Subject: Automatic palletizer for frozen fish cartons

Hello,

We build packing lines for fish plants, where full cartons are still stacked by hand. We want an automatic palletizer that stacks them in layers. We would build 12 a year.

The cartons are flat, 400 x 267 x 105 mm and 10 kg. They arrive singly, end first, on our roller track, 880 mm above the floor. The track comes in from the right, turns away from the end where full pallets leave, and stops 6.6 m from it. Nine cartons make a layer and 14 layers a stack, on an 800 x 1,200 mm pallet, 150 mm high (ISO 6780). A loose card sheet of 760 x 1,160 mm goes on top. A full pallet may weigh 1,500 kg. We need 8 cartons a minute.

The space is 11 m long and 3.4 m wide, with 3.9 m of height. A fork truck takes full pallets at the front and brings empty ones in at the back. Please keep 2.0 m of headroom over the truck's way there. The slab allows 2,600 kg for the empty machine.

The hall is at 2 to 10 °C, wet, and hosed down daily at low pressure. We have 400 V three-phase, of which the machine may draw 9 kW, and air at 6 bar. Guards must follow ISO 13857, and safety functions must reach PL d.

Parts and labour should stay under EUR 90,000 a machine. Our workshop machines, cuts, bends and welds stainless steel. We have regular suppliers for castings, forgings, plastics, surface treatment, drives, pneumatics and controls.

Regards,
Line engineering

**Design reasoning**

## What the stack asks

Fourteen layers and the pallet stand 14 x 105 + 150 = 1,620 mm high. At 8 cartons a minute a layer of nine may take 67 s, so speed is cheap. Height, floor space and the 1,500 kg matter more.

## Where the layer is made

| Choice | Option | At the brief's limits |
|---|---|---|
| Stacking | Robot arm | Reaching across a 1,200 pallet from 600 away needs 1.8 m; turning sweeps 3.6 m, over 3.4 |
| | Head that climbs, fed low | Lifts less, but low belts block the truck, and all the head's drives trail cables |
| | **Fixed high head, sinking pallet** | Pallets pass straight through below |
| Layer support | Two half plates | Faster and narrower, but two drives and two overhangs |
| | **One plate, drawn left** | One drive; its overhang also carries the sheet tray |
| Hoist | Mast on one side | 14.7 kN about 0.55 m out: 8 kN m on the guides |
| | **Chain at each corner** | The guides only steer |
| Balance | Counterweight | Carriage and half the load, 975 kg, bring 2,030 kg to 3.0 t, over 2.6 |
| | **None** | A larger motor |

With the pallet chains at 330 mm, the stack could end at 1,950. But the belts and their cables hang 270 below the plate, which would leave 1.7 m of headroom. The plate therefore lies at 2,549, and the headroom is 2.28 m.

## Climbing within 11 m

The incline rises 2,920 x sin 34° = 1,633 mm. A smooth belt at 20° would need about 2.1 m more floor beyond the track's end, and the 9.8 m line would become 11.9 m. So the belt is steep and has 12 cleats. A cross belt, a transfer belt and a metering belt bring the cartons back to the tower.

Over the metering belt a fork turns six cartons of each nine. A row belt collects two or three cartons, and a pusher sweeps them onto the plate.

## Dropping a layer squarely

The plate is 8 mm thick and moves 860 mm. Its nose then stands 20 mm outside the pallet. The layer falls 22 mm: a gap of 14 and the plate's thickness. Three air-driven guides square it first. The plate's sag, estimated at 5 mm, uses part of the gap.

A suction frame on a rodless cylinder carries the card sheet over from the tray.

## Lifting 1.7 tonnes

The carriage weighs about 225 kg, so the hoist lifts 16.9 kN. Each 16B-1 chain carries 4.2 kN on average, against the standard's 60 kN breaking load. A duplex chain links the two top shafts, and each shaft has its own brake. The motor brake holds 40 x 50 = 2,000 N m and the front one 1,600, against 1,170 asked.

The carriage beams are tube 80 x 50 x 5. The rear one takes 7.7 kN. With a third of that at mid-span and the rest on the inner strands, it sees 1.38 kN m / 17,400 mm³ = 79 MPa, against a yield of 215.

The final limit switches trip 6 mm before the hoist's buffers, so brakes and buffers stop a runaway together. If that doubles the resting load, the rear floor tie alone would reach its yield. So a steel block, 60 x 60 x 20, under the tie at each rear buffer carries the blow straight into the slab.

| Axis | Needs | Has |
|---|---|---|
| Hoist, 208 mm/s | 16.9 kN x 69.1 mm = 1,170 N m; 3.5 kW | Gearbox 2,300 N m; motor 5.5 kW |
| Pallet chains | 14.7 kN x 0.25 x 45.8 mm = 168 N m | 330 N m |
| Layer plate | 90 kg at friction 0.4: 353 N | 1,300 N |
| Row pusher | At most the same 353 N | 980 N |
| Squaring guides | At most the same 353 N | 440 N front, 690 N sides |
| Incline | Six cartons, 475 N x 42 mm = 20 N m | 40 N m |
| Turner | 98 N x 0.5 x 0.13 m = 6 N m | 17 N m |
| Sheet lift | About 8 kg: 80 N | 440 N |

The hoist's top shafts are 60 mm bar in UCF212 units; its bottom shafts and those of the pallet conveyors are 30 mm, and those of plate and pusher 25. An 800 pallet rides on the two inner strands alone. Each pulls 1.84 kN, and the chain is rated 4.5 kN.

## Twelve machines without tooling

| Pieces | Material | Process and what it asks |
|---|---|---|
| Posts 120 x 3, rails, girts, legs | Stainless 304 | Sawn tube, welded; free ends capped |
| Brackets, lugs, caps, carriage sides | Stainless 304 | Laser-cut flat, some tapped |
| Headers, conveyor rails, belt beds, guards | Stainless 304 | Laser-cut and folded; bend reliefs |
| Top hoist shafts, pusher shafts | Stainless 304 | Sawn ground bar, cross-drilled; no steps |
| Conveyor and plate shafts | Stainless 304 | Bright bar; drive shafts have milled keyways |
| Chain anchors | Stainless 304 | Milled blocks |
| Shoes and sliders | HDPE | Milled, with steel inserts |
| Wear strips, facings | HDPE | Sawn strip; slots in the steel let it grow |
| Return rods | Acetal | Cut rod, tapped |
| Suction frame, turner adapter | Aluminium | Folded sheet and sawn bar; light where it is lifted |

Large sheet pieces have laser-cut edges within reach. These edges are deburred before welding, which adds labour to each machine.

At 12 a year no mould or casting pattern pays back. The cartons are closed, so the cost aim decides for 304 over 316. It also decides for induction gearmotors on inverters instead of servo drives.

Gearmotors, drum motors, chains, bearings, cylinders, sensors and controls are bought.

## Cables, building and service

The cabinet stands behind the right rear post. Cables leave through a floor tray and a riser tray. One energy chain serves the carriage, another the sheet placer. Hoses run from a valve terminal on the right wall; the turner has its own.

The tower is welded and anchored first, and the blocks under its rear tie are shimmed tight to the slab. Then come:

1. pusher and squaring guides;
2. hoist shafts, the top ones built on the bench;
3. rear guide rails, carriage, front rails, shoes and lift chains;
4. layer plate, row belt, cladding, pusher motor and sheet placer;
5. floor conveyors and carton belts;
6. controls, cables and hoses.

Jack screws level the carriage, 13 mm either way. Slots at the idler shafts take up the lift chains. The shafts of the pallet conveyors and the layer plate come out as whole units, and screwed panels open the side walls.

## Check against the brief

| Target | Verdict |
|---|---|
| Cartons, 14 layers, sheet | Met in size: 3 + 3 x 2 = 9 cartons a layer, 14 x 105 = 1,470 mm of hoist travel, tray 790 x 1,190 mm. Picking up single sheets is still to be tried |
| Track 880 mm high, 6.6 m from the front | Met: the incline's belt starts 13 mm lower, about 60 mm beyond the track's end |
| Full pallet 1,500 kg | Not fully shown: the sums above cover chains, brakes and carriage beams, but not the top shafts; load test at 125% still to do |
| 8 cartons a minute | To be tested. Pusher 4 x 2 x 1,600 / 490 = 26 s, plate 4 s and feeding about 26 s, all in series, make 56 s a layer of the 67 allowed. That leaves 14 x 11 = 154 s a stack for squaring and lowering the layers, the sheet and the pallet change |
| 11 x 3.4 m | Met by the machine itself: 9.81 x 2.99 m, or 3.06 m wide with the cabinet door open |
| Height 3.9 m | Met: 3.47 m, at the sheet lift's cylinder |
| Headroom 2.0 m | Met: 2.28 m |
| Truck's way in at the back | Missed: a leg of the cross belt stands in the middle of it |
| Mass 2,600 kg | Met: estimated 2,030 kg, and still met if the pieces come out 15% heavier |
| 400 V, 9 kW | To be tested. The motors are rated 11.3 kW together, so the draw of each step must be added up; the hoist must not lift while the carriage conveyor runs |
| Air at 6 bar | Met: the cylinder forces are taken at 6 bar |
| Wet hall | To be tested. The frame is stainless and the motors IP66 or better, but bearing housings and gearboxes are painted, and the cabinet's air filters are only IP55. If these fail, stainless housings and a closed cabinet cooler must replace them |
| ISO 13857, PL d | To be tested. The pallet mouth is 168 mm high over the chains and 177 between them, with a light curtain inside; the safety relay is rated PL d, but the level of each whole safety function and the curtains' distances for the stopping times must be calculated |
| EUR 90,000 | Not costed; parts and labour must be priced before release. Served by 304, tool-free processes, one plate and induction gearmotors |

Weak spots, and what must change:

- A leg of the cross belt stands in the middle of the rear aisle. The truck has to come in from the side, between belt legs 1.9 m apart, and this must be tried on site. It also takes floor outside the 3.4 m, which the buyer must be asked for. To open the straight way in, that leg must go and the cross belt's left end rest on the transfer belt's leg beside it; the longer span and the shared leg have still to be worked out.
- The stresses are hand sums. The top hoist shafts have none yet: their fatigue at the cross holes must be worked out before release.

The model that follows doesn't have the open aisle yet, and can't be released until it does.

design.py (build123d, millimetres) builds the pieces and their assembly, and ends with product, the parts list, where each made piece names the folder of its shop programs. Part 1 of 7:

FILE: design.py
"""Stainless high-infeed layer palletizer for flat cartons.

X runs across the opening, Y from the front of the posts to the rear, Z up from the floor.
"""
import math
from collections import namedtuple
from contextlib import contextmanager

from build123d import *


X, Y, Z = Vector(1, 0, 0), Vector(0, 1, 0), Vector(0, 0, 1)
SIDES = (-1, 1)
ON_BASE = (Align.CENTER, Align.CENTER, Align.MIN)

# ---------------------------------------------------------------- stock and standards
Tube = namedtuple("Tube", "size wall corner")
POST, LEG, TOP, GIRT = Tube(120, 3, 6), Tube(100, 2, 4), Tube(80, 3, 4.5), Tube(60, 3, 4.5)
BEARER, STRUT, PROP = Tube(50, 3, 4.5), Tube(40, 2, 3), Tube(30, 2, 3)
CAP_T = 2  # every free tube end is welded shut
BEND_RADIUS = {1.5: 2, 2: 2, 3: 4, 4: 5, 5: 7}  # inside, by thickness
CLEAR = {4: 4.5, 6: 6.6, 8: 9, 10: 11, 12: 13.5, 16: 17.5, 20: 22}  # ISO 273, medium
PITCH = {4: 0.7, 6: 1, 8: 1.25, 10: 1.5, 12: 1.75, 16: 2, 20: 2.5}  # ISO 261, coarse
HEXAGON = {4: (7, 2.8, 3.2), 6: (10, 4, 5.2), 8: (13, 5.3, 6.8), 10: (16, 6.4, 8.4), 12: (18, 7.5, 10.8),
           16: (24, 10, 14.8), 18: (24, 0, 4), 20: (30, 12.5, 18)}  # across flats, head, nut
WASHER_T = 2.5  # ISO 7089, M12
Key = namedtuple("Key", "width height length depth hub_depth")  # DIN 6885 A
KEY_25, KEY_50, KEY_100 = Key(8, 7, 25, 4, 3.3), Key(8, 7, 50, 4, 3.3), Key(8, 7, 100, 4, 3.3)
Pin = namedtuple("Pin", "d length")  # ISO 8740; shafts too long for the mill have cross pins and shrink discs in place of keys
PUSHER_PIN, HOIST_PIN, BRAKE_PIN = Pin(6, 40), Pin(16, 95), Pin(16, 80)
Chain = namedtuple("Chain", "pitch roller inner width height tooth")  # ISO 606
CHAIN_16B, CHAIN_08B = Chain(25.4, 15.88, 17.02, 36, 21, 16.2), Chain(12.7, 8.51, 7.75, 17, 11.8, 7)
CHAIN_12A = Chain(19.05, 11.91, 12.57, 26, 18, 11.8)  # pulls the slats of the pallet conveyors
DUPLEX = 31.88  # between the rows of a 16B-2 chain
ROLLER_PLAY, SLAT_ROLLER_PLAY = 0.4, 0.06  # of a chain's roller in its tooth gap
Bearing = namedtuple("Bearing", "bore length width bolts hole flange hub middle height ring grub")
UCFL205 = Bearing(25, 130, 68, 99, 16, 14, 27, 16, 35.8, 33.7, 6)
UCFL206 = Bearing(30, 148, 80, 117, 16, 14, 31, 18, 40.2, 39.7, 6)
UCF212 = Bearing(60, 175, 136, 143, 19, 20, 48, 29, 68.7, 75.6, 10)
Sprocket = namedtuple("Sprocket", "chain teeth bore hub length key grub pin rows", defaults=(None, None, None, 1))
LIFT_SPROCKET = Sprocket(CHAIN_16B, 17, 60, 100, 45, pin=HOIST_PIN)
LINK_SPROCKET = Sprocket(CHAIN_16B, 16, 60, 100, 80, pin=HOIST_PIN, rows=2)
IDLER_SPROCKET = Sprocket(CHAIN_16B, 17, 30, 70, 45, KEY_25, 10)
PUSHER_SPROCKET = Sprocket(CHAIN_08B, 15, 25, 45, 28, pin=PUSHER_PIN)
PLATE_SPROCKET = Sprocket(CHAIN_08B, 25, 25, 60, 28, KEY_25, 6)
SLAT_SPROCKET = Sprocket(CHAIN_12A, 15, 30, 50, 100, KEY_50, 10)
Gear = namedtuple("Gear", "width body top bottom nose neck offset flange circle bolts thread sleeve wheel pinion "
                          "motor_d motor_l cowl_l rotor_d spindle arm_t eye eye_bolt collar disc")
SMALL_GEAR = Gear(144, 110, 70, 95, 70, 100, 20, 124, 100, 4, 8, 45, 104, 24, 140, 190, 125, 70, 17, 6, (150, -80), 10, 18, 72)
HOIST_GEAR = Gear(236, 210, 130, 190, 130, 230, 30, 245, 200, 8, 12, 85, 230, 50, 260, 350, 190, 125, 35, 12, (100, -330), 20, 34, 145)
SHRINK = 0.09  # by which a tightened shrink disc closes the collar's bore: 3,200 N m on the hoist, 250 on the pusher
TERMINAL_BOX, GLAND_L = (80, 44), 20  # on every motor: side and height
Anchor = namedtuple("Anchor", "chain length back keeper plane comb bolt bolt_x bolt_y")
LIFT_ANCHOR = Anchor(CHAIN_16B, 110, 56, 25, 42, 12, 12, -38, 34)
HEAD_ANCHOR = Anchor(CHAIN_08B, 56, 26, 14, 15, 6, 6, -16, 18)
SHAFT_CHAMFER = 1
SINK_D, PAD_SINK_D = 15, 20  # countersinks that sink M6 and M8 heads (ISO 10642) below a sliding face
GROWTH = 4  # of the slots in which a long plastic strip is screwed on
INSERT_D, INSERT_L, INSERT_PILOT = 12, 15, 10.5  # steel M8 inserts in the plastic shoes
JACK_OUT, JACK_GAP, JACK_L = 11, 28, 60  # M8 take-up screws: off their seat, from tip to lug, length
OVERRUN = 10  # of hoist and pusher, from their last working places to the buffers


def pitch_radius(sprocket):
    return sprocket.chain.pitch / 2 / math.sin(math.pi / sprocket.teeth)


def degrees_per_mm(sprocket):
    return 360 / sprocket.teeth / sprocket.chain.pitch


def key_offset(sprocket):
    """From the teeth to the middle of the key."""
    return round((sprocket.length - sprocket.chain.tooth) / 2)


def hub_offset(sprocket):
    """From the teeth to the set screw or cross pin."""
    return (sprocket.length + round((sprocket.rows - 1) * DUPLEX)) / 2


def sin(angle):
    return math.sin(math.radians(angle))


def cos(angle):
    return math.cos(math.radians(angle))


# ---------------------------------------------------------------- the load
PALLET_W, PALLET_L, PALLET_H = 800, 1200, 150  # ISO 6780
CARTON_L, CARTON_W, CARTON_H = 400, PALLET_W / 3, 105
LAYERS = 14
SHEET_W, SHEET_L, SHEET_PILE = 760, 1160, 15

# ---------------------------------------------------------------- tower
OUTER_X, DEPTH, HEIGHT = 750, 1800, 3220
INNER_X, POST_X, MID_Y = OUTER_X - POST.size, OUTER_X - POST.size / 2, DEPTH / 2
ENDS = ((0, 1), (DEPTH, -1))  # front and rear face, each with the way into the tower
BASE_T, BASE_W, BASE_IN, BASE_OUT = 10, 150, 70, 110
HEADER_Z, HEADER_TOP, HEADER_FLANGE, HEADER_T = 2815, 3020, 45, 4
POST_CAP_T = 12
POST_TOP = HEADER_TOP - POST_CAP_T
POST_L = POST_TOP - BASE_T
GIRT_X = OUTER_X - GIRT.size / 2
SIDE_GIRT_L, CROSS_GIRT_L = DEPTH - 2 * POST.size, 2 * INNER_X
SEAM_Z, TRACK_GIRT_Z, GUIDE_GIRT_Z = 1700, 2466, 2665  # middles of the side girts
TRACK_SEAT, TRAY_Z = TRACK_GIRT_Z + GIRT.size / 2, GUIDE_GIRT_Z + GIRT.size / 2
SILL_T, SILL_Z, SILL_TOP = 5, 15, 250
FLOOR_TIE_Z, FRONT_TIE_Y, REAR_TIE_Y = 50, 40, 1510
REAR_TIE_L = 2 * (OUTER_X - SILL_T)
SIDE_BRACE_Y, SIDE_BRACE_LEAN = 700, 35
SIDE_BRACE_L = (TRACK_GIRT_Z - SEAM_Z - GIRT.size) / cos(SIDE_BRACE_LEAN)
TOP_Z, TOP_LEFT, SECOND_RAIL_Y = HEIGHT - TOP.size / 2, -1550, 480
TOP_RAIL_L = OUTER_X - TOP_LEFT - 2 * CAP_T
TOP_UPRIGHT_L, TOP_SIDE_L = HEIGHT - TOP.size - HEADER_TOP, DEPTH - 2 * TOP.size
TOP_SHORT_L, TOP_LONG_L = SECOND_RAIL_Y - 1.5 * TOP.size, DEPTH - SECOND_RAIL_Y - 1.5 * TOP.size
ARM_L, ARM_Y, ARM_Z = 570, 90, TRACK_GIRT_Z - GIRT.size
KNEE_REACH, KNEE_SLOPE = 390, 40
KNEE_L = KNEE_REACH / cos(KNEE_SLOPE)
OVERHANG_TIE_L = DEPTH - 2 * ARM_Y + GIRT.size - 2 * CAP_T
TRAY_PROP_L = GUIDE_GIRT_Z - TRACK_GIRT_Z - GIRT.size
PANEL_T, PANEL_W, PANEL_FOOT, PANEL_EDGE = 1.5, SIDE_GIRT_L - 6, 220, 15
PANEL_SCREW_Y, RIVET_NUT_D, RIVET_NUT_L, RIVET_NUT_THREAD = (-700, 0, 700), 9, 22, (7, 18)
LOWER_PANEL_ROWS = (PANEL_FOOT + PANEL_EDGE, SEAM_Z - PANEL_EDGE)
RIGHT_PANEL_ROWS = (SEAM_Z + PANEL_EDGE, TRACK_GIRT_Z, TOP_Z - TOP.size)
LEFT_PANEL_ROWS = RIGHT_PANEL_ROWS[:2]
GUARD_X, GUARD_DEPTH, GUARD_FLANGE, GUARD_T, GUARD_TOP, GUARD_LID_T = 730, 300, 60, 2, 1910, 3
GUARD_FOOT = {-1: 300, 1: 130}
REAR_GUARD_W, REAR_GUARD_D, REAR_GUARD_TOP = 1300, 20, 2330
TUNNEL_L, TUNNEL_FOOT, TUNNEL_TOP = 430, 25, 500  # its mouth is under 180 high (ISO 13857) and passes only an empty pallet
TUNNEL_RELIEF = 15  # between the posts its roof stands so far back from the passing carriage
Curtain = namedtuple("Curtain", "x y z length width screws")
CURTAIN = Curtain(GUARD_X - GUARD_T, -110, 1195, 660, 44, 560)
LOW_CURTAIN = Curtain(CURTAIN.x, -278, 620, 560, 30, 480)  # from the chains up to the upper curtain
TUNNEL_CURTAIN = Curtain(REAR_GUARD_W / 2 - PANEL_T, DEPTH + TUNNEL_L - 25, 405, 180, 30, 130)  # its lowest beam passes over the infeed's chains
MUTING_Z = 540
STATION, STATION_SCREWS = (68, 68, 44), 44  # emergency stop stations
STATION_AT, REAR_STATION_AT, INCLINE_STATION_AT = {-1: (-50, 1300), 1: (-200, 1400)}, (-500, 1300), (700, -10)
RESISTOR, RESISTOR_AT = (60, 210, 30), (350, 2150)  # on the rear guard, out of reach
MAINS_BOX, MAINS_BOX_Y, MAINS_BOX_Z, MAINS_BOX_SCREWS = (120, 200, 100), -200, 760, 140
PIPE_D, PIPE_WALL, PIPE_L, PIPE_Y, PIPE_STAY_Z, PIPE_STAY_T = 32, 2, 1500, -170, 2140, 5
PIPE_X = GUARD_FLANGE / 2 - GUARD_X

# ---------------------------------------------------------------- hoist
CONVEY_Z, CARRIAGE_Z = 330, 915  # top of the pallet chains: on the floor, and on the carriage as it stands
STACK_TOP = CARRIAGE_Z + PALLET_H + LAYERS * CARTON_H
HOIST_DOWN, HOIST_UP = CONVEY_Z - CARRIAGE_Z, LAYERS * CARTON_H
LIFT_RUN, LINK_RUN = 110.5, 58  # pitches between the shafts
HOIST_Y = MID_Y - LINK_RUN * CHAIN_16B.pitch / 2
IDLER_Z = 100
LIFT_TAKE_UP = 13  # the idler bearings slide so far up or down in the sills, which spans two pitches of a lift chain
HOIST_Z = IDLER_Z + LIFT_RUN * CHAIN_16B.pitch
LIFT_X, LINK_X, LIFT_R = 600, 448, pitch_radius(LIFT_SPROCKET)
HANGER_X, HANGER_T, HANGER_REACH, HANGER_WEB_T = 540, 20, 265, 12
HOIST_D, HOIST_END_X = 60, 616
HOIST_PAD_W, HOIST_PAD_T = 100, 25
HOIST_GEAR_X = OUTER_X + HOIST_PAD_T + HOIST_GEAR.arm_t + HOIST_GEAR.width / 2
HOIST_DRIVE_END_X = HOIST_GEAR_X + HOIST_GEAR.width / 2 + HOIST_GEAR.collar
BRAKE_SPACER_D, BRAKE_SPACER_BORE, BRAKE_SPACER_L = 30, 18, 60  # carry the front shaft's brake on its left hanger
SHAFT_BRAKE_X, SHAFT_BRAKE_D, SHAFT_BRAKE_L = UCF212.flange + BRAKE_SPACER_L - HANGER_X, 240, 100
BRAKE_HUB_Z, BRAKE_HUB_L = 22, 140
BRAKE_PIN_Z = BRAKE_HUB_Z + BRAKE_HUB_L - 25
HOIST_PIN_X = (*(s * (LIFT_X - hub_offset(LIFT_SPROCKET)) for s in SIDES), LINK_X - hub_offset(LINK_SPROCKET))
FRONT_HOIST_PINS = sorted(HOIST_END_X + x for x in (*HOIST_PIN_X, SHAFT_BRAKE_X + BRAKE_PIN_Z))
REAR_HOIST_PINS = sorted(HOIST_DRIVE_END_X + x for x in HOIST_PIN_X)
IDLER_SHAFT_L = 1590
GUIDE_RAIL_Y, GUIDE_RAIL_W, GUIDE_RAIL_H, GUIDE_RAIL_Z, GUIDE_RAIL_L = 25, 15, 50, 100, 2250
RAIL_SETTING, RAIL_BOLT_IN, RAIL_LUG = 3, 15, (28, 60)  # the rails are plumbed in slots and on shims after welding
GUIDE_RAIL_X, RAIL_BOLT_Z = INNER_X - RAIL_SETTING - GUIDE_RAIL_H / 2, [45 + 540 * k for k in range(5)]
SIDE_X, SIDE_T, SIDE_TOP, SIDE_EAR, SIDE_WAIST = 546, 12, -20, 25, -120  # carriage sides; heights from the top of its chains
SHOE_W, SHOE_L, SHOE_H, SHOE_PLAY, SHOE_SCREWS, SHIM_T = 50, 170, 39, 0.5, 120, 1
SHOE_FLOAT = 5  # of the rear shoes along Y: only the front rails locate the carriage that way
SHOE_FLOOR = GUIDE_RAIL_X - GUIDE_RAIL_H / 2 - SHOE_PLAY - SIDE_X - SIDE_T - SHIM_T
SHOE_TOP = -38
SHOE_Z = SHOE_TOP - SHOE_L / 2
SHOE_HOLES = [(0, s * SHOE_SCREWS / 2) for s in SIDES]
ANCHOR_Z = IDLER_Z + 29.5 * CHAIN_16B.pitch - CARRIAGE_Z
LEVELLING, LEVELLING_LUG_T, LEVELLING_OUT, NUT_PLATE_T = 13, 12, 16, 10  # each anchor is jacked half a pitch either way
LEVELLING_LUG_Z = ANCHOR_Z + LIFT_ANCHOR.length / 2 + LEVELLING
BUFFER_D, BUFFER_H, BUFFER_X, BUFFER_PAD_T = 50, 20, 470, 12
STOP_D, STOP_H, LUG_T = 20, 15, 8
TOP_STOP_REACH, TOP_STOP_T = 72, 12
TOP_STOP_Z = CARRIAGE_Z + HOIST_UP + OVERRUN + SHOE_TOP + BUFFER_H + TOP_STOP_T
FINAL_LIMIT = 4  # so far past a last working place, the carriage side comes before a switch
CHAIN_GUARD_Y, CHAIN_GUARD_Z, CHAIN_GUARD_L, CHAIN_GUARD_T = 72, 430, 1950, 2
TENSIONER_SCREW_Y, TENSIONER_SCREWS = 52, 70
TENSIONER_ROWS = [TENSIONER_SCREW_Y - 25 * k for k in range(3)]  # its pad travels 40, and its box is set a row lower as the chain lengthens
LINK_TENSIONER_Y, LINK_TENSIONER_W = SECOND_RAIL_Y + TOP.size / 2 + 60, 72  # on the link chain's upper, slack strand
LINK_TENSIONER_X = LINK_X + CHAIN_16B.width / 2 + 3.5  # the face of its plate, beside the chain
LINK_STRAND_Z = HOIST_Z + pitch_radius(LINK_SPROCKET)

# ---------------------------------------------------------------- pallet conveyors; heights from the shafts
CENTRES, SLAT_R, SLAT_W, SLAT_T, SLAT_COUNT = 1400, 58, 82.5, 3, 81  # plate-top roller chain 1864-K325: a slat on each outer link
SLAT_RUN = SLAT_COUNT - SLAT_SPROCKET.teeth / 2  # pitches between the shafts
STRAND_X, SLAT_SPACING = 405, 86  # the inner strands alone carry a pallet of 800, the outer ones a pallet of 1000
CARRIAGE_Y, DISCHARGE_Y, INFEED_Y = 130, -1440, 1750  # drive shafts
ROLL_OUT = 1800  # of a full pallet, from the carriage to the end of the discharge, clear of the light curtains
RAIL_W, RAIL_T, RAIL_TOP, RAIL_FOOT, RAIL_NOSE, RAIL_OPEN = 200, 3, 32, -100, 80, 80
RAIL_RELIEF = (5, 9)  # notches at the ends of its bends
CHEEK_X = STRAND_X - RAIL_W / 2
WEAR_W, WEAR_H, WEAR_L, WEAR_GROOVE = 150, SLAT_R - SLAT_T - RAIL_TOP, 1280, (CHAIN_12A.width + 1, 19.5)
WEAR_SCREW_Y, RETURN_ROD_Y = (-560, 0, 560), (-320, 0, 320)
RETURN_ROD_D, RETURN_ROD_L, RETURN_ROD_THREAD = 20, RAIL_W - 2 * RAIL_T, 20
RETURN_ROD_Z = -SLAT_R - RETURN_ROD_D / 2
CONVEYOR_D, CONVEYOR_SHAFT_L, CONVEYOR_KEY_X = 30, 850, 380
TORQUE_LUG_X, TORQUE_LUG_T = -245, 12
CONVEYOR_GEAR_X = TORQUE_LUG_X + SMALL_GEAR.arm_t + SMALL_GEAR.width / 2
CONVEYOR_KEYS = [(CONVEYOR_SHAFT_L / 2 + x, key) for x, key in ((-CONVEYOR_KEY_X, KEY_50), (CONVEYOR_GEAR_X, KEY_100), (CONVEYOR_KEY_X, KEY_50))]
BEARER_Z = RAIL_FOOT - BEARER.size / 2
CARRIAGE_BEAM_Y, FLOOR_BEARER_Y = (-35, 100, 1380), (90, 1340)
CARRIAGE_BEAM, CARRIAGE_BEAM_W = Tube(BEARER.size, 5, 7.5), 80  # rectangular tube, laid flat
SIDE_FOOT = RAIL_FOOT - CARRIAGE_BEAM.size - SLAT_R
FLOOR_BEARER_L, FOOT_X, FOOT_H = 1150, 548, 200
HEAD_FEET, TAIL_FEET = (-FOOT_X, 0, FOOT_X), (-FOOT_X, FOOT_X)
END_PLATE_TOP, END_PLATE_FOOT, END_PLATE_T = 62, -122, 4
HITCH_X, HITCH_H, HITCH_L, HITCH_SLOT = 410, 32, 170, 16  # the floor conveyors are bolted to the tower's ties
HITCH_Z = FLOOR_TIE_Z + (GIRT.size + HITCH_H) / 2
RAIL_CLAMP_Y, RAIL_CLAMP_Z = (640, 890, 1140), -20  # hold the discharge motor's cable
PALLET_EYE_Y = {"discharge": 1060, "carriage": 200, "infeed": 540}
NIP_GUARD_W, NIP_GUARD_T = 27, 5  # leaves under 5 between the chains and the end plate's guards
HOOD_T, HOOD_L = 2, 250  # closes the infeed's free end round its sprockets
CENTRE_RAIL_W, CENTRE_RAIL_TOP, CENTRE_STAND_T = 148, SLAT_R - 3, 5
PALLET_GUIDE_Y, PALLET_GUIDE_Z, PALLET_GUIDE_L, PALLET_GUIDE_H, PALLET_GUIDE_T = 1265, 52, 1050, 56, 4  # beside the middle runner
FLARE, FLARE_L = 15, 110  # lead-ins of pallet guides and fences
INFEED_GUIDE_X, INFEED_GUIDE_Y, INFEED_GUIDE_L, INFEED_GUIDE_T = PALLET_W / 2 + 15, 960, 760, 3
INFEED_GUIDE_FOOT, INFEED_GUIDE_TOP, INFEED_BRACKET_T, INFEED_BRACKETS = SLAT_R + 4, 115, 5, 560
PALLET_STOP = (110, 60, 12)  # rises through the centre rail, before the pallet's middle block
CENTRE_RAIL_L = CARRIAGE_BEAM_Y[2] - CARRIAGE_BEAM_Y[1] - CENTRE_STAND_T

# ---------------------------------------------------------------- layer plate
PLATE_T, PLATE_Z, PLATE_TAIL, PLATE_NOSE, PLATE_W, PLATE_TRAVEL = 8, STACK_TOP + 14, -610, 440, 1240, 860
PLATE_TOP = PLATE_Z + PLATE_T
PLATE_BAR_T, PLATE_BAR_H, ROLLER_LIFT, ROLLER_X = 12, 45, 29, (-520, 350)
PLATE_RIB = (12, 50, PLATE_W - 2 * PLATE_BAR_T)  # across the tail, over the chain anchors
ROLLER_D, ROLLER_W, ROLLER_GAP = 40, 26, 2
TRACK_H, TRACK_FLANGE, TRACK_T, TRACK_LEFT, TRACK_L, TRACK_Y = 50, 30, 4, -1530, 2270, 247
TRACK_RISER_L, TRACK_RISER_W, TRACK_RISER_H = 50, 20, PLATE_T + 2 * ROLLER_LIFT
TRACK_STOP_D, TRACK_STOP_IN, TRACK_STOP_BOLT = 24, 17, 10
TRACK_STOP_X = (ROLLER_X[0] - PLATE_TRAVEL - (ROLLER_D + TRACK_STOP_D) / 2, ROLLER_X[1] + (ROLLER_D + TRACK_STOP_D) / 2)
HEAD_D, BEAM_T, BEAM_H = 25, 12, 70  # shafts of the head, and the plates that carry their bearings
BRACKET_NOSE = 70  # from a head shaft to the end of its plate
PLATE_RUN, PLATE_IDLER_X, PLATE_CHAIN_Y, PLATE_BEARING_Y, BRACKET_REACH = 81.5, -492, 230, 290, 210
IDLER_REACH, HEAD_TAKE_UP = PLATE_IDLER_X + OUTER_X - GIRT.size, 7  # the idler shafts of plate and pusher sit in slots
PLATE_DRIVE_X = PLATE_IDLER_X - PLATE_RUN * CHAIN_08B.pitch
PLATE_ANCHOR_X = PLATE_DRIVE_X + 75 * CHAIN_08B.pitch
PLATE_STRAND_Z = TRACK_GIRT_Z + pitch_radius(PLATE_SPROCKET)
TIE_X = PLATE_DRIVE_X + BRACKET_REACH + GIRT.size / 2
TRAY_RAIL_L = -OUTER_X - TIE_X - GIRT.size / 2
SPROCKET_GUARD_REACH, SPROCKET_GUARD_FOOT = 150, -75  # from the plate's drive shaft, whose lower nips are within reach (ISO 13857)
SPROCKET_GUARD_SCREWS = [(x, -20) for x in (85, 135)]
TORQUE_POST_D, TORQUE_POST_L, TORQUE_POST_THREAD = 30, 60, 16
PLATE_GEAR_Y = PLATE_BEARING_Y + BEAM_T + TORQUE_POST_L + SMALL_GEAR.arm_t + SMALL_GEAR.width / 2
HEAD_KEY_IN = key_offset(PLATE_SPROCKET)
PLATE_SHAFT_L = 820
PLATE_KEYS = (*((PLATE_BEARING_Y + s * (PLATE_CHAIN_Y - HEAD_KEY_IN), KEY_25) for s in SIDES), (PLATE_BEARING_Y + PLATE_GEAR_Y, KEY_50))
DECK_T, DECK_TOP, DECK_X, DECK_Y = 4, PLATE_TOP + 2, (-570, 460), (1523, 1826)

# ---------------------------------------------------------------- row pusher
PUSHER_Y, PUSHER_Z, PUSHER_RUN, PUSHER_CHAIN_X, PUSHER_BEAM_X = 150, 2720, 189.5, 510, 560
PUSHER_TAIL_Y = PUSHER_Y + PUSHER_RUN * CHAIN_08B.pitch
PUSHER_HOME, PUSHER_TRAVEL = 2304, 1600
PUSHER_ANCHOR_Y = PUSHER_Y + 180 * CHAIN_08B.pitch - PUSHER_HOME
PUSHER_END_X = PUSHER_CHAIN_X + HEAD_ANCHOR.plane
SLIDER_L, SLIDER_W, SLIDER_H, SLIDER_Y, SLIDER_SCREWS = 120, 90, 36, 68, 28
SLIDER_FLOOR = PUSHER_BEAM_X - SHOE_PLAY - PUSHER_END_X - LUG_T - SHIM_T
SLIDER_HOLES = [(s * SLIDER_SCREWS / 2, 0) for s in SIDES]
CHAIN_PAD_L, CHAIN_PAD_T, CHAIN_PAD_RAMP, CHAIN_PAD_SCREWS = 70, 4, (10, 3), (10, 30)  # the chains' upper strands ride over the flight bar
CHAIN_PAD_X = PUSHER_END_X - CHAIN_PAD_L - 4  # its inner end; the outer one clears the end plate's weld
FLAG_Y, FLAG_H, PUSHER_STOP_REACH = 20, 85, 14
BLADE_W, BLADE_T, BLADE_FOOT = 760, 3, PLATE_TOP + 10
STANDOFF_Y, STANDOFF_L = 40, INNER_X - PUSHER_BEAM_X - BEAM_T
PUSHER_PAD_T = 12
PUSHER_GEAR_X = OUTER_X + PUSHER_PAD_T + SMALL_GEAR.arm_t + SMALL_GEAR.width / 2
PUSHER_SHAFT_L = PUSHER_BEAM_X + PUSHER_GEAR_X + SMALL_GEAR.width / 2 + SMALL_GEAR.collar
PUSHER_PINS = [PUSHER_BEAM_X + s * (PUSHER_CHAIN_X - hub_offset(PUSHER_SPROCKET)) for s in SIDES]

# ---------------------------------------------------------------- squaring guides
GUIDE_STROKE = 50
BLOCK_DEAD, YOKE_OUT, YOKE_T = 55, 14, 12
Block = namedtuple("Block", "bore stroke width height rods rod out lock", defaults=(YOKE_OUT, False))  # guided cylinders
GUIDE_BLOCK, SIDE_BLOCK = Block(40, GUIDE_STROKE, 120, 54, 88, 20), Block(50, GUIDE_STROKE, 148, 64, 110, 25, 28)
BLOCK_SCREWS, BLOCK_SCREW_Z, YOKE_SCREWS = 52, (20, 70), 44
PISTON, PISTON_ROD, ROD_LOCK = 20, {40: 16, 50: 20}, (28, 40)
AIR_FORCE = {40: (440, 630, 754), 50: (690, 990, 1178)}  # at 6 bar, by bore: rated, drawing in, pushing
PALLET_STOP_Y = CARRIAGE_BEAM_Y[1] + GUIDE_BLOCK.height / 2
PALLET_STOP_REACH = MID_Y - PALLET_L / 2 - 0.5 - CARRIAGE_Y - PALLET_STOP_Y
GUIDE_L, GUIDE_H, GUIDE_FLANGE, GUIDE_T, GUIDE_FOOT = 1100, 55, 30, 3, -30
FACING_T, FACING_H, FACING_SCREW_X = 8, 50, (-500, -170, 170, 500)
SIDE_GUIDE_Z, FRONT_GUIDE_Z = GUIDE_GIRT_Z - GIRT.size / 2 - LUG_T - SIDE_BLOCK.height / 2, 2652
SIDE_BLOCK_X = PALLET_W / 2 + GUIDE_STROKE + FACING_T + GUIDE_T + SIDE_BLOCK.out
FRONT_BLOCK_Y, FRONT_BLOCK_Z = 145, HEADER_Z - LUG_T - GUIDE_BLOCK.height / 2
FRONT_GUIDE_Y = MID_Y - PALLET_L / 2 - GUIDE_STROKE - FACING_T - GUIDE_T
GUIDE_ARM_T, GUIDE_ARM_W = 5, 110
ROW_STOP_X, ROW_STOP_Y, ROW_FENCE_H, ROW_EYE_H, BACKSTOP_T = PALLET_W / 2 + 3, 1600, 85, 50, 5

# ---------------------------------------------------------------- slip-sheet placer
SHEET_TRAVEL, SHEET_STROKE, SHEET_OUT, BORE = 1025, 320, 115, 40
TRAY_W, TRAY_L, TRAY_H, TRAY_T = 790, 1190, 30, 1.5
PLACER_X, RODLESS, RODLESS_END, RODLESS_SLIDE, RODLESS_FACE = -1315, 60, 40, 220, 80
SLEEVE_D, SLEEVE_BORE = 16, 10  # take the bolts through the placer rail
RODLESS_L = SHEET_TRAVEL + RODLESS_SLIDE + 2 * RODLESS_END
RODLESS_X, RODLESS_Y = PLACER_X + SHEET_TRAVEL / 2, SECOND_RAIL_Y + TOP.size / 2
RODLESS_SCREWS, SLIDE_SCREWS = (RODLESS_L - RODLESS_END, 30), (140, 40)
LIFT_PLATE_T, LIFT_PLATE_EDGE, LIFT_BLOCK, LIFT_BLOCK_Z, LIFT_RODS, LIFT_YOKE_SCREWS = 10, 38, (260, 64, 80), 3040, 200, 120
PLACER_Y = RODLESS_Y + RODLESS_FACE + LIFT_PLATE_T + LIFT_BLOCK[1] / 2
LIFT_BARREL = SHEET_STROKE + 105
SUCTION_Z = LIFT_BLOCK_Z - SHEET_OUT - YOKE_OUT
SUCTION_W, SUCTION_H, SUCTION_T, SUCTION_SPAN = 110, 90, 3, (-145, 615)
CUP_ARM, CUP_SPACING, CUP_H = (30, 15, 1040), (600, 1000), 62
CUP_Z = SUCTION_Z - SUCTION_H - CUP_ARM[1] - CUP_H
SHEET_PICK = CUP_Z - TRAY_Z - TRAY_T - SHEET_PILE  # down to the pile
SHEET_RISE = CUP_Z + SHEET_OUT - SHEET_STROKE - STACK_TOP - 1  # of the stack, to meet the sheet
EJECTOR_X, EJECTOR = 260, (30, 70, 40)

# ---------------------------------------------------------------- carton belts; heights from the drums
DRUM_D, AXLE_D, AXLE_FLATS, BELT_T = 80, 25, 14, 2
BELT_TOP = DRUM_D / 2 + BELT_T
BED_T, BED_BEND, BED_FOOT, BED_NOSE, BED_OPEN, BED_MARGIN, TAKE_UP = 2, 4, -70, 30, 55, 13, 15
AXLE_PLATE_T, AXLE_PLATE_TOP, AXLE_SLOT = 6, 28, AXLE_FLATS + 0.4  # double the cheeks round the axles
MOTOR_TONGUE, IDLER_TONGUE = BED_T + AXLE_PLATE_T - 0.5, BED_T + AXLE_PLATE_T + JACK_OUT + 7  # lengths of the axles' flats
BED_TIE, BED_TIE_Z, BED_TIE_SLOT, BED_TIE_LAP = (115, 30, 5), -55, (35, 102), 97  # bolt each bed to the next
Belt = namedtuple("Belt", "centres width cleats", defaults=(0,))
LONG_BELT, CROSS_BELT, ROW_BELT = Belt(2920, 200), Belt(2040, 380), Belt(1600, 380)
CLEATED_BELT, CLEAT = LONG_BELT._replace(cleats=12), (8, 20, 160)
CLEAT_PITCH = (2 * CLEATED_BELT.centres + math.pi * (DRUM_D + 2 * BELT_T)) / CLEATED_BELT.cleats
CLEATS_AT = [40 + k * CLEAT_PITCH for k in range(CLEATED_BELT.cleats // 2)]
#.
Run = namedtuple("Run", "belt foot way slope", defaults=(0,))  # foot: the middle of the idler
INCLINE = Run(CLEATED_BELT, (1100, 5175, 832), Y, 34)
CROSS = Run(CROSS_BELT, (1350, 7870, 2435), -X)
TRANSFER = Run(LONG_BELT, (-850, 8227, CROSS.foot[2] - 5), -Y)
METERING = Run(LONG_BELT, (TRANSFER.foot[0], 5205, 2421), -Y, 2)
ROW = Run(ROW_BELT, (-1120, 2033, DECK_TOP - DRUM_D / 2), X)
ROW_Y = 2060  # where the metering belt leaves a carton lengthwise
ROW_TRAVEL = ROW_Y - MID_Y + (PALLET_L - CARTON_L) / 2
ROW_ARM_L, ROW_ARM_X = 460, (-570, 380)
FENCE_D, FENCE_WALL, FENCE_BEND = 16, 2, 50  # tube, capped at both ends
FENCE_Z, NARROW_FENCE, WIDE_FENCE, FENCE_YOKE_T, FENCE_YOKE_FOOT = 95, 150, 240, 5, BED_FOOT - 35
LONG_FENCE_L, MID_FENCE_L = 2900, 2020
CROSS_FENCE_L, TRANSFER_FENCE_L, TURNER_FENCE_L = 1480, 2100, 540  # behind their lead-ins
FENCE_RAILS = {"Long": (LONG_FENCE_L, False), "Middle": (MID_FENCE_L, False),  # length, and whether it has a lead-in
               "Cross": (CROSS_FENCE_L, True), "Transfer": (TRANSFER_FENCE_L, True), "Turner": (TURNER_FENCE_L, True)}
LONG_FENCE_START, METERING_FENCE_START = -60, -160
INCLINE_YOKES, CROSS_YOKES, TRANSFER_YOKES, TRANSFER_POSTS = (160, 950, 1820, 2690), (580, 1150, 1750), (800, 1700, 2650), (200, 520)
CROSS_POSTS, METERING_YOKES = (160,), (160, 1000, 1850)
BELT_EYE_OFF, BELT_EYE_Z = 15, 67
BELT_EYES = {"cross": {"entry": CROSS_POSTS[0] + BELT_EYE_OFF, "exit": CROSS_YOKES[-1] + FENCE_YOKE_T + BELT_EYE_OFF},
             "transfer": {"entry": TRANSFER_POSTS[-1] - FENCE_YOKE_T - BELT_EYE_OFF}}
SADDLE_T, SADDLE_L, LEG_PLATE, LEG_PLATE_T = 5, 130, 200, 8  # the plates are shimmed level, anchored and grouted
LONG_LEG_AT, CROSS_LEG_AT = (400, 2500), (340, 1330)
PAN_L, PAN_H, PAN_START, PAN_SCREW_IN, PAN_SCREW_Z = 1460, 24, -84, 40, -57  # two pans close the incline under its cleats

# ---------------------------------------------------------------- carton turner, over the metering belt; heights from its drums
TURNER_AT, TURNER_SWING, TURNER_BLOCK = 2200, 92, SIDE_BLOCK._replace(stroke=100, out=YOKE_OUT, lock=True)  # a carton lags 2 degrees
FORK_GAP, FORK_W, FORK_CLEAR = 280, 80, 20  # lowered, it stands 20 over the belt and lets lengthwise cartons through
PADDLE_L, PADDLE_H, PADDLE_T, PADDLE_FLARE, PADDLE_FLARE_L = 300, 108, 4, 25, 30
ROTARY, ROTARY_SCREWS, TABLE_D, TABLE_T, ADAPTER = (240, 120, 70), (190, 50), 90, 10, (220, 80, 10)
FORK_Z = BELT_TOP + FORK_CLEAR + TURNER_BLOCK.stroke + PADDLE_H
TURNER_BLOCK_Z = FORK_Z + TABLE_T + ROTARY[2] + ADAPTER[2] + YOKE_OUT
PORTAL, PORTAL_AT = 640, TURNER_AT - TURNER_BLOCK.height / 2 - LUG_T - STRUT.size / 2
PORTAL_Z = BED_FOOT + (PORTAL - STRUT.size) / 2
TURNER_EYE_AT = TURNER_AT + CARTON_L / 2
TURNER_YOKES = (TURNER_EYE_AT + BELT_EYE_OFF, 2800)
TURNER_VALVES, TURNER_VALVES_AT = (60, 80, 60), (150, -128)
TURNER_RUN_OUT = 500  # of a turned carton, to where it waits for the row belt


def leg_length(run, along):
    return run.foot[2] + along * sin(run.slope) + (BED_FOOT - SADDLE_T) * cos(run.slope) - LEG_PLATE_T


def bed_half(belt):
    return belt.width / 2 + BED_MARGIN


# ---------------------------------------------------------------- controls
CABINET_X, CABINET_W, CABINET_D, CABINET_Z, CABINET_H, CABINET_T, CABINET_LIP = 550, 600, 300, 740, 780, 2, 28
CABINET_GAP, CABINET_ARM_L, CABINET_ARM_X = 30, 560, 681  # off the post, clear of the carriage
CABINET_Y, CABINET_MID = DEPTH + CABINET_GAP + CABINET_W / 2, CABINET_Z + CABINET_H / 2
DOOR_W, DOOR_H, DOOR_RIM, DOOR_SWING = 624, 804, 20, 120
GASKET, GASKET_W, GASKET_T, GASKET_SQUEEZED, SEALING_STRIP_H = (588, 772), 10, 6, 4, 20
HINGE_D, HINGE_L, HINGE_OFF, HINGE_LEAF, HINGE_SPACING = 16, 80, 9, 5, 560
LOCKS, LOCK_L, LOCK_CAM, LOCK_LUG = [(250, s * 220) for s in SIDES], 18, 30, 40
BACK_W, BACK_H, BACK_T, BACK_STAND = 530, 740, 3, 25
TAB, TAB_T, TAB_SCREW = 16, 4, 4  # fixing tabs of the devices
STRIP, STRIP_Z, EARTH_AT, DOOR_EARTH_AT, EARTH_LUG_L = (480, 50, 50), 325, (200, -285), (-120, -100), 25
DEVICES = {  # width, height, depth, and places on the mounting plate
    "Hoist inverter": ((140, 150, 170), [(-186, 125)]),  # 100 free above and below; the small inverters have 50
    "Axis inverter": ((68, 140, 130), [(-64 + 72 * k, 180) for k in range(5)]),
    "Belt inverter": ((60, 140, 110), [(-78 + 62 * k, -20) for k in range(5)]),
    "Power supply": ((50, 125, 115), [(232, -20)]),
    "Branch breaker block": ((135, 80, 75), [(-188, -92)]),
    "PLC": ((210, 100, 75), [(-152, -216)]),
    "Safety relay": ((45, 100, 115), [(-18, -216)]),
    "Contactor": ((50, 85, 95), [(40, -205), (98, -205)]),
    "Breaker block": ((126, 90, 75), [(194, -205)]),
    "Terminal strip": (STRIP, [(0, -STRIP_Z), (0, STRIP_Z)]),
}
DOOR_DEVICES = {"Emergency stop button": (-120, 60), "Main isolator switch": (120, 60), "Operator panel": (0, 230)}
VENT, VENT_D, VENT_X, VENT_Z, VENT_SCREWS = (150, 170, 40), 116, 185, 270, 148
BUTTON_HOLE, BUTTON_DEPTH = 22.3, 45
ENTRY, ENTRY_AT, ENTRY_SCREWS, ENTRY_WAY_D = (60, 500, 15), (170, 0), 476, 15  # 90 before the strips, for the cables to bend
ENTRY_WAYS = [(0, 18 * k) for k in range(-12, 13)]
SHELF_Y, SHELF_Z, SHELF_W, SHELF_L, SHELF_H, SHELF_T = 450, 2885, 300, 170, 55, 4
VALVES, VALVES_Y, AIR_UNIT, AIR_UNIT_Y = (180, 125, 120), -50, (80, 120, 140), 100
PORT_Y, PORT_Z, UPPER_PORT_Z, PORT_W = (320, 505), 2790, 3032, 44  # hose ports in the right wall
CLAMP_BORE, CLAMP_H, CLAMP_X, BELT_CLAMP_Y = 26, 20, 556, 85  # cable clamps
CARRIER_W, CARRIER_H, CARRIER_WALL, CARRIER_PITCH, CARRIER_SCREWS, CARRIER_END_LINKS = 50, 35, 5, 50, 26, 2  # energy chains
CARRIER_BRACKET_W, CARRIER_BRACKET_T, CARRIER_BOLT_Y = 45, 5, (-22, -45)
HOIST_CARRIER_X = (GIRT.size - OUTER_X - SIDE_X - SIDE_T) / 2
HOIST_CARRIER_Y, HOIST_CARRIER_R, HOIST_CARRIER_LINKS, HOIST_CARRIER_END_Z = 540, 100, 26, -115
HOIST_CARRIER_END_Y = HOIST_CARRIER_Y - 2 * HOIST_CARRIER_R
WALL_RUN_X, WALL_RUN_Y = GIRT.size + CLAMP_H - OUTER_X, (190, 680)  # hoses come down the left wall, cables go up
PLACER_CARRIER_X, PLACER_CARRIER_R, PLACER_CARRIER_LINKS = -815, 55, 12
WALL_CLAMP, DOOR_CLAMP = (-280, 195), (-230, -100)  # hold the loop of cables to the door
PLACER_HOSE_Y, PLACER_CLAMP_X = 460, (-560, 0, 520)
BOX_THREAD = 16  # depth of the M6 inserts in boxes and vents
CABLE_TRAY_H, CABLE_TRAY_T, FLOOR_TRAY, FLOOR_TRAY_X, RISER_TRAY = 20, 1.5, (180, 1840), 300, (470, 800)
RISER_X = CABINET_X + 58
SENSOR_D, SENSOR_L, SENSOR_PLUG, SENSOR_REACH, SENSOR_TAB = 18, 70, 12, 77, (40, 100, 5)  # M18 x 1
LIMIT_SWITCHES = {"hoist top": 30, "hoist bottom": 30, "plate shut": 54, "plate open": 54, "pusher home": 41,
                  "pusher out": 41}  # screwed in so far, to 3 or 4 from their targets
PLATE_OVERRUN = 15  # so far before each stop, the plate's tail edge passes a switch
PHOTOCELLS = {"stack top": 60, "carton count": BACKSTOP_T, "row complete": LUG_T, "inner muting": 20}


# ================================================================ shapes that several pieces share
def grid(across, along):
    return [(a * across / 2, b * along / 2) for a in SIDES for b in SIDES]


def corners(x0, x1, y0, y1):
    return [(x0, y0), (x1, y0), (x1, y1), (x0, y1)]


def square_tube(tube, length, start=0, end=0, holes=(), hole=0, through=False):
    """Along Z, with mitres about Y; holes (y, z) in the wall toward +X."""
    spare = tube.size if start or end else 0
    with BuildPart() as part:
        with BuildSketch(Plane.XY.offset(-spare)):
            RectangleRounded(tube.size, tube.size, tube.corner)
            RectangleRounded(tube.size - 2 * tube.wall, tube.size - 2 * tube.wall, tube.corner - tube.wall, mode=Mode.SUBTRACT)
        extrude(amount=length + 2 * spare)
        if spare:
            split(bisect_by=Plane((0, 0, 0), z_dir=(-sin(start), 0, cos(start))), keep=Keep.TOP)
            split(bisect_by=Plane((0, 0, length), z_dir=(-sin(end), 0, cos(end))), keep=Keep.BOTTOM)
        if holes:
            with BuildSketch(Plane.YZ):
                with Locations(*holes):
                    Circle(hole / 2)
            extrude(amount=tube.size, both=through, mode=Mode.SUBTRACT)
    return part.part


def round_bar(d, length, bore=0):
    with BuildPart() as part:
        with BuildSketch():
            Circle(d / 2)
            if bore:
                Circle(bore / 2, mode=Mode.SUBTRACT)
        extrude(amount=length)
    return part.part

def tapped_bar(d, length, thread, depth, both=False):
    """A chamfered round bar with a blind thread in its upper end, or in both."""
    core, drilled = (thread - PITCH[thread]) / 2, depth + 4 * PITCH[thread]
    hole = [(0, 0), (thread / 2, 0), (thread / 2, depth), (core, depth), (core, drilled), (0, drilled + core * sin(31) / cos(31))]
    with BuildPart() as part:
        Cylinder(d / 2, length, align=ON_BASE)
        chamfer(part.edges().filter_by(GeomType.CIRCLE), SHAFT_CHAMFER)
        with BuildSketch(Plane.XZ):
            Polygon(*[(r, length - z) for r, z in hole[::-1]], align=None)
            if both:
                Polygon(*hole, align=None)
        revolve(axis=Axis.Z, mode=Mode.SUBTRACT)
    return part.part


def flat_plate(outline, t, holes=(), slots=(), corner=0):
    """holes: (x, y, diameter); slots: (from, to, width)."""
    with BuildPart() as part:
        with BuildSketch() as sketch:
            Polygon(*outline, align=None)
            if corner:
                fillet(sketch.vertices(), corner)
            for x, y, d in holes:
                with Locations((x, y)):
                    Circle(d / 2, mode=Mode.SUBTRACT)
            for a, b, width in slots:
                SlotCenterPoint((Vector(a) + Vector(b)) / 2, b, width, mode=Mode.SUBTRACT)
        extrude(amount=t, dir=Z)
    return part.part


def bent_section(points, t, radius=None):
    """A sheet seen along its bends: the metal lies to the left of the line through the points."""
    line, radius = [Vector(p) for p in points], radius or BEND_RADIUS[t]
    normals = [Z.cross((b - a).normalized()) for a, b in zip(line, line[1:])]
    pairs = list(zip(normals[:1] + normals, normals + normals[-1:]))
    other = [p + (a + b) * (t / (1 + a.dot(b))) for p, (a, b) in zip(line, pairs)]
    with BuildSketch() as section:
        Polygon(*line, *other[::-1], align=None)
        for p, q, (a, b) in list(zip(line, other, pairs))[1:-1]:
            outside, inside = (p, q) if a.cross(b).Z > 0 else (q, p)
            fillet(section.vertices().sort_by_distance(inside)[0], radius)
            fillet(section.vertices().sort_by_distance(outside)[0], radius + t)
    return section.sketch


def channel_section(width, top, foot, t, radius=None):
    """A folded channel, open downward."""
    return bent_section([(width / 2, foot), (width / 2, top), (-width / 2, top), (-width / 2, foot)], t, radius)


def folded_tray(width, length, height, t):
    """Open upward, with open corners."""
    relief = BEND_RADIUS[t] + t + 3
    with BuildPart() as tray:
        for plane, half, other in ((Plane.XZ, width / 2, length / 2), (Plane.YZ, length / 2, width / 2)):
            extrude(plane * bent_section([(-half, height), (-half, 0), (half, 0), (half, height)], t), other - relief, both=True)
    return tray.part


def tube_cap(tube):
    with BuildPart() as cap:
        with BuildSketch():
            RectangleRounded(tube.size, tube.size, tube.corner)
        extrude(amount=CAP_T)
    return cap.part


def shaft(d, length, keys=()):
    """Along Z, with its keyways toward +X."""
    with BuildPart() as part:
        Cylinder(d / 2, length, align=ON_BASE)
        chamfer(part.edges().filter_by(GeomType.CIRCLE), SHAFT_CHAMFER)
        for z, key in keys:
            with BuildSketch(Plane.YZ.offset(d / 2 - key.depth)):
                with Locations((0, z)):
                    SlotOverall(key.length, key.width, rotation=90)
            extrude(amount=key.depth, mode=Mode.SUBTRACT)
    return part.part


def pin_holes(pin, *places):
    """The sections of holes along X, through the Z axis."""
    with BuildSketch(Plane.YZ) as sketch:
        with Locations(*[(0, z) for z in places]):
            Circle(pin.d / 2)
    return sketch.sketch


def pinned_shaft(d, length, pin, places):
    """One ground bar h8 along Z; its ends are chamfered by hand"""
    with BuildPart() as part:
        Cylinder(d / 2, length, align=ON_BASE, rotation=(0, 0, 90))
        extrude(pin_holes(pin, *places), d, both=True, mode=Mode.SUBTRACT)
    return part.part


def grooved_shoe(width, length, height, floor, groove, screws):
    with BuildPart() as shoe:
        Box(width, length, height, align=ON_BASE)
        with Locations((0, 0, floor)):
            Box(groove, length, height, align=ON_BASE, mode=Mode.SUBTRACT)
        with Locations(*screws):
            Hole(INSERT_PILOT / 2)
    return shoe.part


def make_jack_lug():
    return flat_plate(corners(-15, 15, -JACK_OUT, JACK_OUT), LUG_T, [(0, 0, 8)], corner=2)


# ================================================================ tower
def make_base_plate():
    return flat_plate(corners(-BASE_IN, BASE_OUT, -BASE_W / 2, BASE_W / 2), BASE_T, [(BASE_OUT - 22, s * 40, CLEAR[12]) for s in SIDES], corner=8)


def make_post():
    return square_tube(POST, POST_L)


def make_sill():
    shafts = [s * (MID_Y - HOIST_Y) for s in SIDES]
    ways = [(IDLER_Z, UCFL206.bore + 5), *[(IDLER_Z + s * UCFL206.bolts / 2, CLEAR[12]) for s in SIDES]]  # of the shaft and of the bolts
    slots = [((y, z - LIFT_TAKE_UP), (y, z + LIFT_TAKE_UP), width) for y in shafts for z, width in ways]
    return flat_plate(corners(-SIDE_GIRT_L / 2, SIDE_GIRT_L / 2, SILL_Z, SILL_TOP), SILL_T, [(y, LOWER_PANEL_ROWS[0], 6) for y in PANEL_SCREW_Y], slots)


def make_seam_girt():
    return square_tube(GIRT, SIDE_GIRT_L, holes=[(s * PANEL_EDGE, SIDE_GIRT_L / 2 + y) for y in PANEL_SCREW_Y for s in SIDES], hole=RIVET_NUT_D)


def make_track_girt():
    return square_tube(GIRT, SIDE_GIRT_L, holes=[(0, SIDE_GIRT_L / 2 + y) for y in PANEL_SCREW_Y], hole=RIVET_NUT_D)


def make_guide_girt():
    return square_tube(GIRT, SIDE_GIRT_L)


def make_cross_girt():
    return square_tube(GIRT, CROSS_GIRT_L)


def make_rear_tie():
    return square_tube(GIRT, REAR_TIE_L)


def make_side_brace():
    return square_tube(STRUT, SIDE_BRACE_L, -SIDE_BRACE_LEAN, -SIDE_BRACE_LEAN)


def make_header():
    height = POST_TOP - HEADER_Z
    with BuildPart() as header:
        extrude(Plane.YZ * bent_section([(HEADER_FLANGE, height), (0, height), (0, 0), (HEADER_FLANGE, 0)], HEADER_T), INNER_X, both=True)
    return header.part


def make_post_cap():
    half = (OUTER_X - HANGER_X) / 2
    return flat_plate(corners(-half, half, 0, HANGER_REACH), POST_CAP_T, corner=POST.corner)


def make_bearing_hanger():
    bolts = [(HOIST_Y + y, HOIST_Z - HEADER_Z + z, 16) for y, z in grid(UCF212.bolts, UCF212.bolts)]
    slot = ((HOIST_Y, HOIST_Z - HEADER_Z), (HANGER_REACH, HOIST_Z - HEADER_Z), HOIST_D + 16)
    return flat_plate(corners(HEADER_FLANGE, HANGER_REACH, 0, POST_TOP - HEADER_Z), HANGER_T, bolts, [slot])


def make_hanger_web():
    return flat_plate(corners(HANGER_X + HANGER_T - INNER_X, 0, 0, POST_TOP - HEADER_Z), HANGER_WEB_T, corner=2)


def make_top_upright():
    return square_tube(TOP, TOP_UPRIGHT_L)


def make_top_rail():
    return square_tube(TOP, TOP_RAIL_L)


def make_placer_rail():
    holes = [(z, RODLESS_X + x - TOP_LEFT - CAP_T) for x, z in grid(*RODLESS_SCREWS)]
    with BuildPart() as rail:
        add(square_tube(TOP, TOP_RAIL_L, holes=holes, hole=SLEEVE_D, through=True))
        with Locations(*[Plane((s * CARRIER_SCREWS / 2, TOP.size / 2, PLACER_CARRIER_X - TOP_LEFT - CAP_T), z_dir=Y) for s in SIDES]):
            Hole(RIVET_NUT_D / 2, TOP.wall)
    return rail.part


def make_rail_sleeve():
    return round_bar(SLEEVE_D, TOP.size, SLEEVE_BORE)


def make_top_side_rail():
    return square_tube(TOP, TOP_SIDE_L, holes=[(0, TOP_SIDE_L / 2 + y) for y in PANEL_SCREW_Y], hole=RIVET_NUT_D)


def make_short_end_rail():
    return square_tube(TOP, TOP_SHORT_L)


def make_long_end_rail():
    return square_tube(TOP, TOP_LONG_L)


def make_top_rail_cap():
    return tube_cap(TOP)


def make_girt_cap():
    return tube_cap(GIRT)


def make_bearer_cap():
    return tube_cap(BEARER)


def make_overhang_arm():
    return square_tube(GIRT, ARM_L)


def make_knee_brace():
    return square_tube(BEARER, KNEE_L, KNEE_SLOPE, KNEE_SLOPE - 90)


def make_overhang_tie():
    return square_tube(GIRT, OVERHANG_TIE_L)


def make_tray_upright():
    return square_tube(PROP, TRAY_PROP_L)


def make_tray_rail():
    return square_tube(GIRT, TRAY_RAIL_L)


def make_row_arm():
    return square_tube(GIRT, ROW_ARM_L)


def wall_panel(rows, slots=()):
    outline = corners(-PANEL_W / 2, PANEL_W / 2, 1 - PANEL_EDGE, rows[-1] - rows[0] + PANEL_EDGE - 1)
    return flat_plate(outline, PANEL_T, [(y, z - rows[0], 7.5) for y in PANEL_SCREW_Y for z in rows], slots, corner=3)


def make_lower_panel():
    return wall_panel(LOWER_PANEL_ROWS)


def make_right_upper_panel():
    z = PUSHER_Z - RIGHT_PANEL_ROWS[0]
    ports = [(*[(y - MID_Y, level - RIGHT_PANEL_ROWS[0]) for y in PORT_Y], PORT_W) for level in (PORT_Z, UPPER_PORT_Z)]
    return wall_panel(RIGHT_PANEL_ROWS, [((PUSHER_Y - MID_Y, z), (-MID_Y, z), HEAD_D + 11), *ports])  # passes the pusher shaft and the hoses


def make_left_upper_panel():
    z = TRACK_GIRT_Z - LEFT_PANEL_ROWS[0]
    return wall_panel(LEFT_PANEL_ROWS, [((s * PLATE_CHAIN_Y, z - 60), (s * PLATE_CHAIN_Y, z + 30), 40) for s in SIDES])  # passes the plate chains


def entry_guard(side, fittings):
    """A channel open toward the pallet; fittings: (y, z, distance between the two screws) on its web."""
    line = [(-side * GUARD_FLANGE, -GUARD_DEPTH), (0, -GUARD_DEPTH), (0, 0), (-side * GUARD_FLANGE, 0)][::side]
    fittings = [*fittings, (*STATION_AT[side], STATION_SCREWS), *[(bar.y, bar.z, bar.screws) for bar in (CURTAIN, LOW_CURTAIN)]]
    with BuildPart() as guard:
        extrude(bent_section(line, GUARD_T), GUARD_TOP - GUARD_FOOT[side], dir=Z)
        with BuildSketch(Plane.YZ):
            with Locations(*[(y, z + s * spacing / 2 - GUARD_FOOT[side]) for y, z, spacing in fittings for s in SIDES]):
                Circle(CLEAR[6] / 2)
        extrude(amount=GUARD_T, both=True, mode=Mode.SUBTRACT)
    return guard.part


def make_left_entry_guard():
    return entry_guard(-1, [(MAINS_BOX_Y, MAINS_BOX_Z, MAINS_BOX_SCREWS)])


def make_right_entry_guard():
    return entry_guard(1, [])


def make_rear_guard():
    with BuildPart() as guard:
        extrude(channel_section(REAR_GUARD_W, REAR_GUARD_D, 0, PANEL_T), REAR_GUARD_TOP - TUNNEL_TOP, dir=Z)
        with BuildSketch(Plane.XZ):
            for (x, z), spacing, d in ((REAR_STATION_AT, STATION_SCREWS, 6), (RESISTOR_AT, RESISTOR[1] + TAB, TAB_SCREW)):
                with Locations(*[(x, z + s * spacing / 2 - TUNNEL_TOP) for s in SIDES]):
                    Circle(CLEAR[d] / 2)
        extrude(amount=-REAR_GUARD_D, mode=Mode.SUBTRACT)
    return guard.part


def make_pallet_tunnel():
    with BuildPart() as tunnel:
        extrude(Plane.XZ * channel_section(REAR_GUARD_W, TUNNEL_TOP, TUNNEL_FOOT, PANEL_T), TUNNEL_L, dir=Y)
        with BuildSketch(Plane.YZ):
            with Locations(*[(TUNNEL_CURTAIN.y - DEPTH, TUNNEL_CURTAIN.z + s * TUNNEL_CURTAIN.screws / 2) for s in SIDES]):
                Circle(CLEAR[6] / 2)
        extrude(amount=REAR_GUARD_W, both=True, mode=Mode.SUBTRACT)
        with BuildSketch():
            RectangleRounded(2 * INNER_X, 2 * TUNNEL_RELIEF, 3)
        extrude(amount=TUNNEL_TOP, mode=Mode.SUBTRACT)
    return tunnel.part
